We need a 4x plan achromat objective for our lab and teaching microscopes. It's the one people start with on every slide to find the interesting spot, so the picture has to be sharp at the edge and the centre together, over the full 22 mm image. Figure on 50,000 a year. I'd like the complete thing, glass included, to cost us no more than 40 euros to build.

The microscope is fixed. It's infinity corrected with a 180 mm tube lens. The nosepiece has the standard RMS thread (0.800 inch x 36), and no more than 5 mm may stick into it. The specimen sits 45 mm from the face the objective seats on. Please land the focus within 0.1 mm of that, so people don't have to refocus when they switch. Aperture is 0.10. Keep at least 16 mm free above the slide, stay under 28 mm across so it clears its neighbours, and keep it under 90 g.

It lives in normal rooms, 5 to 40 °C, used dry. People will wipe the outside with 70% ethanol and the front glass with lens paper and a little ethanol. They'll screw it in by hand, sometimes too hard, so allow for 0.5 N m without anything coming loose. Sooner or later somebody drives the stage up into it. Call that 50 N, and it mustn't disturb the optics. It also needs the usual red mark for 4x, visible from any side. How it's built and who makes what is up to you.

---

**What the microscope already decides**

A 4x image through a 180 mm tube lens needs a focal length of 180 / 4 = 45 mm. An aperture of 0.10 then needs a parallel bundle of 2 x 0.10 x 45 = 9 mm behind the lenses. The 22 mm image corresponds to 22 / 4 = 5.5 mm on the slide.

Depth of focus is about 0.55 µm / 0.10² = 55 µm, so the field must be flat to well within that. The mechanical cases are 50 N on the nose, 0.5 N m from the fingers, and alcohol.

**Flattening the field**

The cheapest lens is one cemented doublet. With ordinary glass its field curves at a radius of about 1.5 focal lengths, or 68 mm. At the edge that is 2.75² / (2 x 68) = 0.056 mm, the whole depth of focus before astigmatism adds to it. It loses.

I use three groups: a convex front lens, a biconcave middle lens where the beam is narrow, and a cemented doublet at the rear. The middle lens cancels most of the curvature. Adding up the surfaces leaves a field radius of about 380 mm, or 2.75² / (2 x 380) = 0.01 mm at the edge. The doublet brings the colours together.

At the edge of the field the light leans about 3 degrees towards the axis. This keeps the front lens small: upright cones would need 9.5 mm of clear glass, while these need about 7.4 mm, inside an 8.6 mm opening. The price is that magnification changes slightly with defocus.

**Keeping three groups on one axis**

Lenses could drop straight into the barrel with spacers between them. With 0.02 mm of play each could sit 0.01 mm off axis, plus the glass's own centring error, and the clamp would press on glass.

Instead, each group is glued into its own cell. The cell is then held by its nose and finish-turned on the outside and both faces, true to the lens's optical axis. The cells are 15.992 mm across in a 16 mm bore, and at most 0.01 mm under it as gauged, so up to 0.005 mm off axis remains from the fit. Each guiding body is 6.8 mm long and bears on 6.2 mm between chamfers. That is 0.39 of the bore, so a cell pushed at its rim slides freely up to a friction coefficient of about 0.39.

Moulded plastic cells would be cheaper at this volume. From 20 to 40 °C, however, plastic grows about 50 millionths per degree more than brass: 16 x 20 x 0.00005 = 0.016 mm, twice the play. Cells and barrel are therefore both brass.

The cells stand face to face on a ledge in the barrel, and a threaded ring clamps them from the rear. Their lengths set the air gaps, and no clamping force passes through glass. The ring also carries the 9 mm aperture stop. Three grooves in the rear cell, with the blackened walls of cells and ring, catch stray light.

**Landing the focus at 45 mm**

Tolerances in glass and gaps should scatter the focus by about 0.1 mm (one sigma, an estimate), which is too much to leave alone. Shims need a stock of sizes and a second assembly. A screwed collar adds a piece and a lock.

The cost aim favours cutting the shoulder itself. It is first turned with 0.3 mm of stock. With the optics clamped in, the focus is measured and 0 to 0.6 mm is skimmed off, giving 0.3 mm of correction either way. The flange is 0.9 mm thick at nominal and 0.6 mm at the deepest cut. The part entering the nosepiece is 4.5 mm long, 4.8 mm at most.

**Taking the knock on a separate skin**

A one-piece body would save a joint. But its finished outside would have to be gripped for the skim, and the plating kept off the bore, thread and shoulder. I split it into a bare barrel and a plated sleeve that goes on after the skim.

The sleeve seats on the barrel's flange, and its nose stands 0.1 mm clear of the front cell. A 50 N push therefore goes through sleeve and flange into the nosepiece. Taken at the inner edge of the nose flat, 1.7 mm from the support, it bends the wall, 1.1 mm thick where the nose turns into the cone behind it, to about 6 x (50 / (2π x 8)) x 1.7 / 1.1² = 8 MPa. If it lands on one spot and spreads over only 3.4 mm of the wall, it gives 6 x (50 / 3.4) x 1.7 / 1.1² = 124 MPa, still below the 170 MPa that half-hard brass bar of this size withstands at the least before it yields. A bead of black elastic sealant closes the gap against alcohol.

With more than 16 mm free above the slide, I leave out a sprung nose and the sliding fit it would need.

**Brass, within 90 g**

All the metal pieces are turned from free-cutting C360 brass. Aluminium would save about 50 g, but the limit doesn't require it, and chrome on aluminium needs extra preparation. Turning asks for reliefs behind the threads, broken edges and sensible walls; the barrel's tube keeps 1.0 mm between two thread reliefs.

The sleeve is polished on the nose and left fine-turned behind it, then chromed with its thread masked. Cells and ring are blackened, and the cells get their centring cut afterwards.

**The red mark**

Enamel in a groove means filling and curing every sleeve. A moulded red TPU ring stretches over the nose into its groove in one movement. It is moulded 0.3 mm under the groove's diameter, so it grips and lies flush.

**Bought glass**

An optical shop supplies four coated elements to order: front lens, middle lens, and the flint and crown of the doublet. The front lens and the doublet bear with their convex front faces on the edges of their cells' lips. The hollow middle lens has flat lands to seat on.

**Order of assembly**

1. Cement the doublet, glue each group into its cell, and finish-turn the cells.
2. Slide the front, middle and rear cells into the barrel from the rear.
3. Tighten the retaining ring with a pin spanner and lacquer its thread.
4. Measure the focus, cap both ends and skim the shoulder.
5. Stretch the red ring onto the sleeve.
6. Lay the sealant bead, put adhesive on the sleeve's thread and screw it up to the flange.

**Check against the brief**

- Magnification and aperture: met by calculation, 180 / 45 = 4 and 4.5 / 45 = 0.10.
- Sharp over the 22 mm image: to be tested. Calculated curvature is 0.01 mm against 0.055 mm of depth; cells off axis in opposite directions would add some tilt.
- Focus within 0.1 mm of 45 mm: to be tested; the skim reaches 0.3 mm either way.
- RMS thread, 5 mm at most: met, 4.8 mm at worst.
- Free distance of 16 mm: met, 18.5 mm nominal and 18.2 mm at the worst skim.
- Under 28 mm across: met, 24.5 mm.
- Under 90 g: met, 79 g.
- 50 N on the nose: met by calculation, 8 MPa spread round the flat and 124 MPa on one spot, with only soft sealant between nose and front cell.
- 0.5 N m by hand: to be tested. The adhesive sees 500 / 10.5 / (π x 21 x 4) = 0.18 MPa.
- 5 to 40 °C: brass in brass keeps its play; focus drift to be tested.
- Ethanol wiping: to be tested on the sealant and red ring, and with lens paper on the front lens's coating and glue. The objective is not made for immersion.
- Red mark from any side: met, a full ring.
- 40 euros: not costed; it needs quotes for the glass, the turned pieces and the cuts at 50,000 a year before release. The shoulder skim, the single plain bore, the free-cutting brass and the missing sprung nose serve it; the three centring cuts work against it.

The main trade-off is the skim: a shoulder cut too deep can't be put back, and by then the optics are inside. This stays open: the skim should be split into a rough and a final cut, with the focus measured again between them, and the scrap counted in a trial run.

design.py (build123d, millimetres) builds the pieces and their assembly, and ends with product, the parts list, where each made piece names the folder of its shop programs. Its other words: joins: how the copies of a body hold; order: each copy with the way it comes from, and how far; stands: false if it is held, hung or bolted down; mounted: what a wall, door or bench holds; part_of: the larger machine; yearly: how many are made in a year; spec: the ratings, loads, sizes and flows of such a product.

FILE: design.py
"""4x/0.10 plan achromat objective, corrected for infinity.

Each piece lies along its own Z, the optical axis, which points at the specimen.
Barrel and sleeve have their origin at the shoulder. Profiles are lists of (diameter, z).
"""
from math import sqrt

from build123d import *


EDGE = 0.2  # broken edges
FINE_PITCH = 0.5  # threads of sleeve and retaining ring
RELIEF_L, RELIEF_OVER = 1.1, 0.2  # thread reliefs; an inside one is so much wider than its thread

# Barrel. Mount: RMS objective thread, ISO 8038, 0.800 inch x 36, 55 degrees
RMS_D, RMS_PITCH, RMS_L = 20.24, 0.706, 4.5
PILOT_D, PILOT_L = 19.2, 0.6  # the relief at the shoulder has this diameter too
FLANGE_D, FLANGE_T = 24.2, 0.9
SHOULDER_STOCK = 0.3  # parfocal setting: with the optics clamped in, the shoulder is skimmed by 0 to twice this
REGISTER_D, REGISTER_PLAY, REGISTER_END = 22, 0.04, 3  # centres the sleeve
SLEEVE_THREAD_D, SLEEVE_THREAD_END, NECK_D = 21, 8.5, 20.2  # M21 x 0.5
TUBE_D, TUBE_END = 18.5, 22.7
BORE_D, BORE_END, LEDGE_D = 16, 21.4, 13.8  # the stack stands on this ledge
RING_THREAD_D, RING_THREAD_END = 17, -0.5  # M17 x 0.5

# Sleeve
SLEEVE_D, NOSE_Z = 24.5, 26.5
BEVEL_Z, CONE_Z, CONE_D = 22.3, 22.7, 24.2  # a narrow bevel leads into the 45 degree cone
FLAT_D, FLAT_BEVEL_D, FLAT_BEVEL_L = 16.5, 17.1, 0.2
SINK_D, SINK_DEPTH, OPENING_D = 12.6, 1, 9.2
NOSE_T, ROOM_D, ROOM_END_D = 1.2, SLEEVE_THREAD_D - FINE_PITCH, 16
END_PLAY = 0.5  # each step inside the sleeve lies so far past the barrel's
GROOVE_Z, GROOVE_W, GROOVE_D = 19.9, 1.45, 23.1  # seat of the code ring
CODE_RING_STRETCH, CODE_RING_PLAY = 0.3, 0.15  # moulded so much under the groove's diameter and width

# The stack. Each cell is held by its nose and turned true to its glued lens, on the outside and both faces.
CELL_D, CELL_L = BORE_D - 0.008, 6.8  # turned to 0.005 to 0.01 under the gauged bore, and long enough not to wedge in it
CELL_CHAMFER = 0.3  # clears the corner radius at the ledge
GLUE_PLAY, LENS_BEVEL = 0.02, 0.15  # the bevel clears the corner radius of the seat
FRONT_CELL = dict(nose=3.8, nose_d=13.4, well_d=11.6, seat_d=10, land=0.7, aperture=8.6, lip=0.3)  # its face ends 0.1 behind the sleeve
MIDDLE_CELL = dict(nose=7.5, nose_d=11.2, well_d=9.4, seat_d=8, land=3, aperture=7, lip=0.8, room=(13, 5.5))
REAR_CELL = dict(nose=3.5, nose_d=12.6, well_d=12.6, seat_d=11, land=1.5, aperture=10, lip=5.7)
GLARE_Z, GLARE_COUNT, GLARE_PITCH, GLARE_W, GLARE_D = 5.4, 3, 1.6, 1, 10.8  # grooves ahead of the doublet
RING_L, RING_THREAD_L, RING_NOSE_D, RING_BORE = 5, 2.8, 15.5, 10
STOP_D, STOP_T = 9, 0.8  # aperture stop: NA = 4.5 / 45
SPANNER_D, SPANNER_DEPTH, SPANNER_CIRCLE = 1.5, 1.5, 13.2

# Lenses: rear radius, front radius (positive if the centre lies toward the specimen), thickness on the axis.
# Focal length 45.0 (4x with a tube lens of 180), sharpest focus 45.0 from the shoulder, field 5.5 across
CROWN = (14, -20, 3)  # index 1.517, Abbe number 64
FLINT = (CROWN[1], -95.5, 1.2)  # 1.673, 32
MIDDLE_LENS = (-14.2, 11.8, 3.5)  # 1.532, 49; flattens the field and cancels the front lens's lateral colour
FRONT_LENS = (23.6, -34.7, 2)  # 1.773, 50
HOLLOW_D = 7.2  # the middle lens has flat lands outside this

# The rear face of each piece of the stack, from the shoulder
FRONT_CELL_Z = BORE_END - CELL_L
MIDDLE_CELL_Z = FRONT_CELL_Z - CELL_L
REAR_CELL_Z = MIDDLE_CELL_Z - CELL_L
RING_Z = REAR_CELL_Z - RING_L

# Barrel and sleeve profiles
RMS_START, BORE_START = PILOT_L - RMS_L, RING_THREAD_END + RELIEF_L
SLEEVE_THREAD_START = REGISTER_END + RELIEF_L
SLEEVE_STEP, SLEEVE_RELIEF_Z = REGISTER_END + END_PLAY, SLEEVE_THREAD_END + END_PLAY
BARREL_REAR = [(PILOT_D - 2 * EDGE, -RMS_L), (PILOT_D, EDGE - RMS_L), (PILOT_D, RMS_START),
               (RMS_D, RMS_START + (RMS_D - PILOT_D) / 2), (RMS_D, 0), (FLANGE_D - 2 * EDGE, 0), (FLANGE_D, EDGE)]
BARREL_FRONT = [(FLANGE_D, FLANGE_T), (REGISTER_D - REGISTER_PLAY, FLANGE_T), (REGISTER_D - REGISTER_PLAY, REGISTER_END),
                (SLEEVE_THREAD_D, REGISTER_END), (SLEEVE_THREAD_D, SLEEVE_THREAD_END - 2 * EDGE), (NECK_D, SLEEVE_THREAD_END),
                (TUBE_D, SLEEVE_THREAD_END), (TUBE_D, TUBE_END - EDGE), (TUBE_D - 2 * EDGE, TUBE_END)]
BARREL_BORE = [(RING_THREAD_D, -RMS_L), (RING_THREAD_D, BORE_START), (RING_THREAD_D - FINE_PITCH, BORE_START),
               (BORE_D, BORE_START + EDGE), (BORE_D, BORE_END), (LEDGE_D, BORE_END), (LEDGE_D, TUBE_END)]
SLEEVE_REAR = [(SLEEVE_D - EDGE, FLANGE_T), (SLEEVE_D, FLANGE_T + EDGE / 2)]
SLEEVE_NOSE = [(SLEEVE_D, BEVEL_Z), (CONE_D, CONE_Z), (FLAT_BEVEL_D, NOSE_Z - FLAT_BEVEL_L), (FLAT_D, NOSE_Z)]
SLEEVE_ROOM = [(REGISTER_D + 2 * EDGE, FLANGE_T), (REGISTER_D, FLANGE_T + EDGE), (REGISTER_D, SLEEVE_STEP),
               (SLEEVE_THREAD_D, SLEEVE_STEP), (SLEEVE_THREAD_D, SLEEVE_RELIEF_Z + RELIEF_L), (ROOM_D, SLEEVE_RELIEF_Z + RELIEF_L),
               (ROOM_D, NOSE_Z - NOSE_T - (ROOM_D - ROOM_END_D) / 2), (ROOM_END_D, NOSE_Z - NOSE_T), (OPENING_D, NOSE_Z - NOSE_T)]
SLEEVE_SINK = [(OPENING_D, NOSE_Z - SINK_DEPTH), (SINK_D, NOSE_Z)]

# Retaining ring profiles
RING_OUTSIDE = [(RING_THREAD_D - 4 * EDGE, 0), (RING_THREAD_D, 2 * EDGE), (RING_THREAD_D, RING_THREAD_L - 2 * EDGE),
                (RING_THREAD_D - 4 * EDGE, RING_THREAD_L), (RING_NOSE_D, RING_THREAD_L), (RING_NOSE_D, RING_L - EDGE),
                (RING_NOSE_D - 2 * EDGE, RING_L)]
RING_INSIDE = [(STOP_D + 2 * EDGE, 0), (STOP_D, EDGE), (STOP_D, STOP_T), (RING_BORE, STOP_T), (RING_BORE, RING_L)]
GLARE_GROOVES = [GLARE_Z + i * GLARE_PITCH for i in range(GLARE_COUNT)]
SPANNER_HOLES = PolarLocations(SPANNER_CIRCLE / 2, 2).locations


def half_section(profile):
    """The face between a profile and the axis."""
    with BuildSketch(Plane.XZ) as section:
        Polygon((0, profile[0][1]), *[(d / 2, z) for d, z in profile], (0, profile[-1][1]), align=None)
    return section.sketch


def groove_section(d0, d1, z, width):
    """The section of a groove between two diameters, from z on."""
    with BuildSketch(Plane.XZ) as section:
        with Locations((d0 / 2, z)):
            Rectangle((d1 - d0) / 2, width, align=Align.MIN)
    return section.sketch


def make_barrel():
    with BuildPart() as barrel:
        revolve(half_section(BARREL_REAR + BARREL_FRONT), Axis.Z)
        revolve(half_section(BARREL_BORE), Axis.Z, mode=Mode.SUBTRACT)
        # Reliefs of the three threads
        revolve(groove_section(PILOT_D, FLANGE_D, -RELIEF_L, RELIEF_L), Axis.Z, mode=Mode.SUBTRACT)
        revolve(groove_section(NECK_D, FLANGE_D, REGISTER_END, RELIEF_L), Axis.Z, mode=Mode.SUBTRACT)
        revolve(groove_section(BORE_D, RING_THREAD_D + RELIEF_OVER, RING_THREAD_END, RELIEF_L), Axis.Z, mode=Mode.SUBTRACT)
    return barrel.part


def make_sleeve():
    with BuildPart() as sleeve:
        revolve(half_section(SLEEVE_REAR + SLEEVE_NOSE), Axis.Z)
        revolve(half_section(SLEEVE_ROOM + SLEEVE_SINK), Axis.Z, mode=Mode.SUBTRACT)
        # Thread relief, and the seat of the code ring
        revolve(groove_section(ROOM_D, SLEEVE_THREAD_D + RELIEF_OVER, SLEEVE_RELIEF_Z, RELIEF_L), Axis.Z, mode=Mode.SUBTRACT)
        revolve(groove_section(GROOVE_D, SLEEVE_D, GROOVE_Z, GROOVE_W), Axis.Z, mode=Mode.SUBTRACT)
    return sleeve.part


def make_code_ring():
    """The elastic ring that tells the magnification, as moulded; stretched into its groove it lies flush."""
    width = GROOVE_W - CODE_RING_PLAY
    with BuildPart() as ring:
        revolve(groove_section(GROOVE_D - CODE_RING_STRETCH, SLEEVE_D - CODE_RING_STRETCH, -width / 2, width), Axis.Z)
        fillet(ring.edges().filter_by(GeomType.CIRCLE).group_by(SortBy.RADIUS)[-1].sort_by(Axis.Z)[0], EDGE)  # the mould parts at the other edge
    return ring.part


def cell_outside(nose, nose_d, stock=0, **_):
    """A body that slides in the barrel's bore, and a nose that reaches into the next piece; stock is for the centring cut."""
    d, edge = CELL_D + 2 * stock, CELL_CHAMFER + stock
    face_d = CELL_D - 2 * edge
    return [(face_d, -stock), (d, edge), (d, CELL_L - edge), (face_d, CELL_L + stock),
            (nose_d, CELL_L + stock), (nose_d, CELL_L + nose - EDGE), (nose_d - 2 * EDGE, CELL_L + nose)]


def seat_z(nose, lip, **_):
    return CELL_L + nose - lip


def cell_inside(nose, well_d, seat_d, land, aperture, lip, room=None, **_):
    """The lens goes in from the rear, up to the lip. A cone leads it on to a short land, and is the glue well round its rim.
    The room (diameter, depth) takes the nose of the cell behind."""
    seat, mouth_d = seat_z(nose, lip), room[0] if room else well_d
    step = [room, (well_d, room[1])] if room else []
    return [(mouth_d + 2 * EDGE, 0), (mouth_d, EDGE), *step, (well_d, seat - land - (well_d - seat_d) / 2),
            (seat_d, seat - land), (seat_d, seat), (aperture, seat), (aperture, CELL_L + nose)]


def lens_cell(sizes, glare_grooves=()):
    with BuildPart() as cell:
        revolve(half_section(cell_outside(**sizes)), Axis.Z)
        revolve(half_section(cell_inside(**sizes)), Axis.Z, mode=Mode.SUBTRACT)
        for z in glare_grooves:
            revolve(groove_section(sizes["aperture"], GLARE_D, z, GLARE_W), Axis.Z, mode=Mode.SUBTRACT)
    return cell.part


def make_front_cell():
    return lens_cell(FRONT_CELL)


def make_middle_cell():
    return lens_cell(MIDDLE_CELL)


def make_rear_cell():
    return lens_cell(REAR_CELL, GLARE_GROOVES)


def make_retaining_ring():
    with BuildPart() as ring:
        revolve(half_section(RING_OUTSIDE), Axis.Z)
        revolve(half_section(RING_INSIDE), Axis.Z, mode=Mode.SUBTRACT)
        with Locations(*SPANNER_HOLES):
            Hole(SPANNER_D / 2, SPANNER_DEPTH)
    return ring.part


def sag(radius, d):
    """How far a lens face at diameter d lies from its vertex, toward the specimen."""
    return radius * (1 - sqrt(1 - (d / 2 / radius) ** 2))


def lens(rear, front, thickness, cell, face_d=None):
    """A lens that fits the cell's seat, its front vertex at the origin."""
    d = cell["seat_d"] - GLUE_PLAY
    face_d = face_d or d
    with BuildPart() as glass:
        with BuildSketch(Plane.XZ) as section:
            with BuildLine():
                back = RadiusArc((0, -thickness), (face_d / 2, sag(rear, face_d) - thickness), -rear)
                face = RadiusArc((0, 0), (face_d / 2, sag(front, face_d)), -front)
                rim = [(d / 2, (arc @ 1).Y) for arc in (back, face)] if face_d < d else []
                Polyline(back @ 1, *rim, face @ 1)
                Line(face @ 0, back @ 0)
            make_face()
            chamfer(section.vertices().group_by(Axis.X)[-1], LENS_BEVEL)
        revolve(axis=Axis.Z)
    return glass.part


def make_front_lens():
    return lens(*FRONT_LENS, FRONT_CELL)


def make_middle_lens():
    return lens(*MIDDLE_LENS, MIDDLE_CELL, HOLLOW_D)


def make_flint_lens():
    return lens(*FLINT, REAR_CELL)


def make_crown_lens():
    return lens(*CROWN, REAR_CELL)


# Front vertices: a convex face bears on the edge of its cell's lip, a land on the lip's face
FRONT_LENS_Z = FRONT_CELL_Z + seat_z(**FRONT_CELL) - sag(FRONT_LENS[1], FRONT_CELL["aperture"])
MIDDLE_LENS_Z = MIDDLE_CELL_Z + seat_z(**MIDDLE_CELL) - sag(MIDDLE_LENS[1], HOLLOW_D)
FLINT_Z = REAR_CELL_Z + seat_z(**REAR_CELL) - sag(FLINT[1], REAR_CELL["aperture"])
CROWN_Z = FLINT_Z - FLINT[2]
AXIS_HEIGHT = SLEEVE_D / 2


def on_axis(z):
    return Location((z, 0, AXIS_HEIGHT), (0, 90, 0))


def thread(male, d, pitch, start, end):
    return {"male": male, "d": d, "pitch": pitch, "from": [0, 0, start], "to": [0, 0, end]}


if __name__ == "__main__":
    assembly = Compound(children=[
        on_axis(0) * make_barrel(),  # Barrel-1
        on_axis(0) * make_sleeve(),  # Sleeve-1
        on_axis(GROOVE_Z + GROOVE_W / 2) * make_code_ring(),  # Code ring-1
        on_axis(FRONT_CELL_Z) * make_front_cell(),  # Front cell-1
        on_axis(FRONT_LENS_Z) * make_front_lens(),  # Front lens-1
        on_axis(MIDDLE_CELL_Z) * make_middle_cell(),  # Middle cell-1
        on_axis(MIDDLE_LENS_Z) * make_middle_lens(),  # Middle lens-1
        on_axis(REAR_CELL_Z) * make_rear_cell(),  # Rear cell-1
        on_axis(FLINT_Z) * make_flint_lens(),  # Flint lens-1
        on_axis(CROWN_Z) * make_crown_lens(),  # Crown lens-1
        on_axis(RING_Z) * make_retaining_ring(),  # Retaining ring-1
    ])

BRASS = "brass C360"
BLACKENED = {"material": BRASS, "finish": "black"}
GLASS = {"material": "glass", "finish": "clear"}
REAR, FRONT = [-1, 0, 0], [1, 0, 0]
GRIP_AT = [GROOVE_Z / 2, -SLEEVE_D / 2, AXIS_HEIGHT]
MOUNT_TURN = round(-RMS_START / RMS_PITCH * 360)  # from the first thread to the shoulder

product = {
    "name": "4x/0.10 plan achromat microscope objective",
    "yearly": 50000,
    "part_of": "microscope",
    "stands": False,
    "mounted": ["Barrel-1"],
    "pieces": {
        "Barrel": {"folder": "barrel", "material": BRASS, "finish": "brass", "threads": [
            thread(True, RMS_D, RMS_PITCH, RMS_START, -RELIEF_L),
            thread(True, SLEEVE_THREAD_D, FINE_PITCH, SLEEVE_THREAD_START, SLEEVE_THREAD_END),
            thread(False, RING_THREAD_D, FINE_PITCH, -RMS_L, RING_THREAD_END)]},
        "Sleeve": {"folder": "sleeve", "material": BRASS, "finish": "chrome", "threads": [  # satin behind the ring, polished on the nose
            thread(False, SLEEVE_THREAD_D, FINE_PITCH, SLEEVE_STEP, SLEEVE_RELIEF_Z)]},
        "Code ring": {"folder": "code_ring", "material": "TPU", "finish": "#d8303f plastic"},
        "Front cell": {"folder": "front_cell", **BLACKENED},
        "Middle cell": {"folder": "middle_cell", **BLACKENED},
        "Rear cell": {"folder": "rear_cell", **BLACKENED},
        "Retaining ring": {"folder": "retaining_ring", **BLACKENED, "threads": [
            thread(True, RING_THREAD_D, FINE_PITCH, 0, RING_THREAD_L)]},
        # An optical shop grinds the lenses to order; they are no catalogue items
        "Front lens": {"bought": "biconvex lens 9.98 x 2, lanthanum glass, antireflection coated", "grams": 0.5, **GLASS},
        "Middle lens": {"bought": "biconcave lens 7.98 x 3.5, light flint, antireflection coated", "grams": 0.6, **GLASS},
        "Flint lens": {"bought": "meniscus lens 10.98 x 1.2, dense flint, antireflection coated", "grams": 0.4, **GLASS},
        "Crown lens": {"bought": "biconvex lens 10.98 x 3, crown, antireflection coated", "grams": 0.5, **GLASS},
    },
    "joins": [
        ["Crown lens-1", "Flint lens-1", "glue"],  # optical cement
        ["Flint lens-1", "Rear cell-1", "glue"],
        ["Middle lens-1", "Middle cell-1", "glue"],
        ["Front lens-1", "Front cell-1", "glue"],
        ["Retaining ring-1", "Barrel-1", "glue"],  # lacquer on the thread
        ["Sleeve-1", "Barrel-1", "glue"],  # thread locker
        ["Sleeve-1", "Front cell-1", "glue"],  # a bead of black elastic sealant on the cell's face shuts the nose
        ["Code ring-1", "Sleeve-1", "snap"],  # stretched over the nose into its groove, with no barb
    ],
    "order": [
        {"group": "doublet", "steps": [{"put": ["Flint lens-1"]}, {"put": ["Crown lens-1"], "from": REAR, "travel": 5}]},
        # Each of the three groups gets its centring cut once the glue has cured
        {"group": "rear group", "steps": [{"put": ["Rear cell-1"]}, {"put": ["@doublet"], "from": REAR, "travel": 10}]},
        {"group": "middle group", "steps": [{"put": ["Middle cell-1"]}, {"put": ["Middle lens-1"], "from": REAR, "travel": 10}]},
        {"group": "front group", "steps": [{"put": ["Front cell-1"]}, {"put": ["Front lens-1"], "from": REAR, "travel": 10}]},
        {"group": "cover", "steps": [{"put": ["Sleeve-1"]}, {"put": ["Code ring-1"], "from": FRONT, "travel": 10}]},
        {"put": ["Barrel-1"]},
        {"put": ["@front group"], "from": REAR, "travel": 32},
        {"put": ["@middle group"], "from": REAR, "travel": 30},
        {"put": ["@rear group"], "from": REAR, "travel": 18},
        {"put": ["Retaining ring-1"], "from": REAR, "travel": 8},  # screwed in with a pin spanner
        # The focus is measured and the shoulder skimmed before the sleeve goes on
        {"put": ["@cover"], "from": FRONT, "travel": 28},  # screwed up to the flange
    ],
    "spec": {
        "size": [RMS_L + NOSE_Z, SLEEVE_D, SLEEVE_D],
        "grams": 79,
        "mates": [["Barrel-1", "RMS objective"]],
        "wetted": [],  # a dry objective: nothing touches the sample
        "meets": ["ethanol"],
        "range_c": [5, 40],
        "loads": [{"on": "Sleeve-1", "newtons": 50, "way": REAR}],  # the stage driven against the nose
        "acts": [
            {"act": "unscrew from the case", "mate": "storage case", "from": MOUNT_TURN, "to": 0, "grip": "Sleeve-1", "at": GRIP_AT,
             "by": ["thread friction", "shoulder on the case's base"],
             "curve": [[MOUNT_TURN, 100], [MOUNT_TURN - 10, 5], [0, 2]], "source": "estimate"},
            {"act": "lift", "mate": "storage case", "from": 0, "to": 100, "grip": "Sleeve-1", "at": GRIP_AT,
             "by": ["weight"], "curve": [[0, 0.78], [100, 0.78]], "source": "worked"},
            {"act": "screw into the nosepiece", "mate": "RMS nosepiece", "from": 0, "to": MOUNT_TURN, "grip": "Sleeve-1", "at": GRIP_AT,
             "by": ["thread friction", "shoulder on the nosepiece"],
             "curve": [[0, 2], [360, 5], [MOUNT_TURN - 3, 5], [MOUNT_TURN, 300]], "source": "estimate, finger tight"},
            {"act": "wipe the front lens", "mate": "lens paper", "from": 0, "to": 8, "grip": "Front lens-1", "hold": "Sleeve-1",
             "at": [FRONT_LENS_Z, 0, AXIS_HEIGHT], "by": ["paper on glass"], "curve": [[0, 0.5], [8, 0.5]], "source": "estimate"},
            {"act": "unscrew from the nosepiece", "mate": "RMS nosepiece", "from": MOUNT_TURN, "to": 0, "grip": "Sleeve-1", "at": GRIP_AT,
             "by": ["thread friction", "shoulder on the nosepiece"],
             "curve": [[MOUNT_TURN, 240], [MOUNT_TURN - 3, 5], [360, 5], [0, 2]], "source": "estimate, finger tight"},
        ],
    },
}
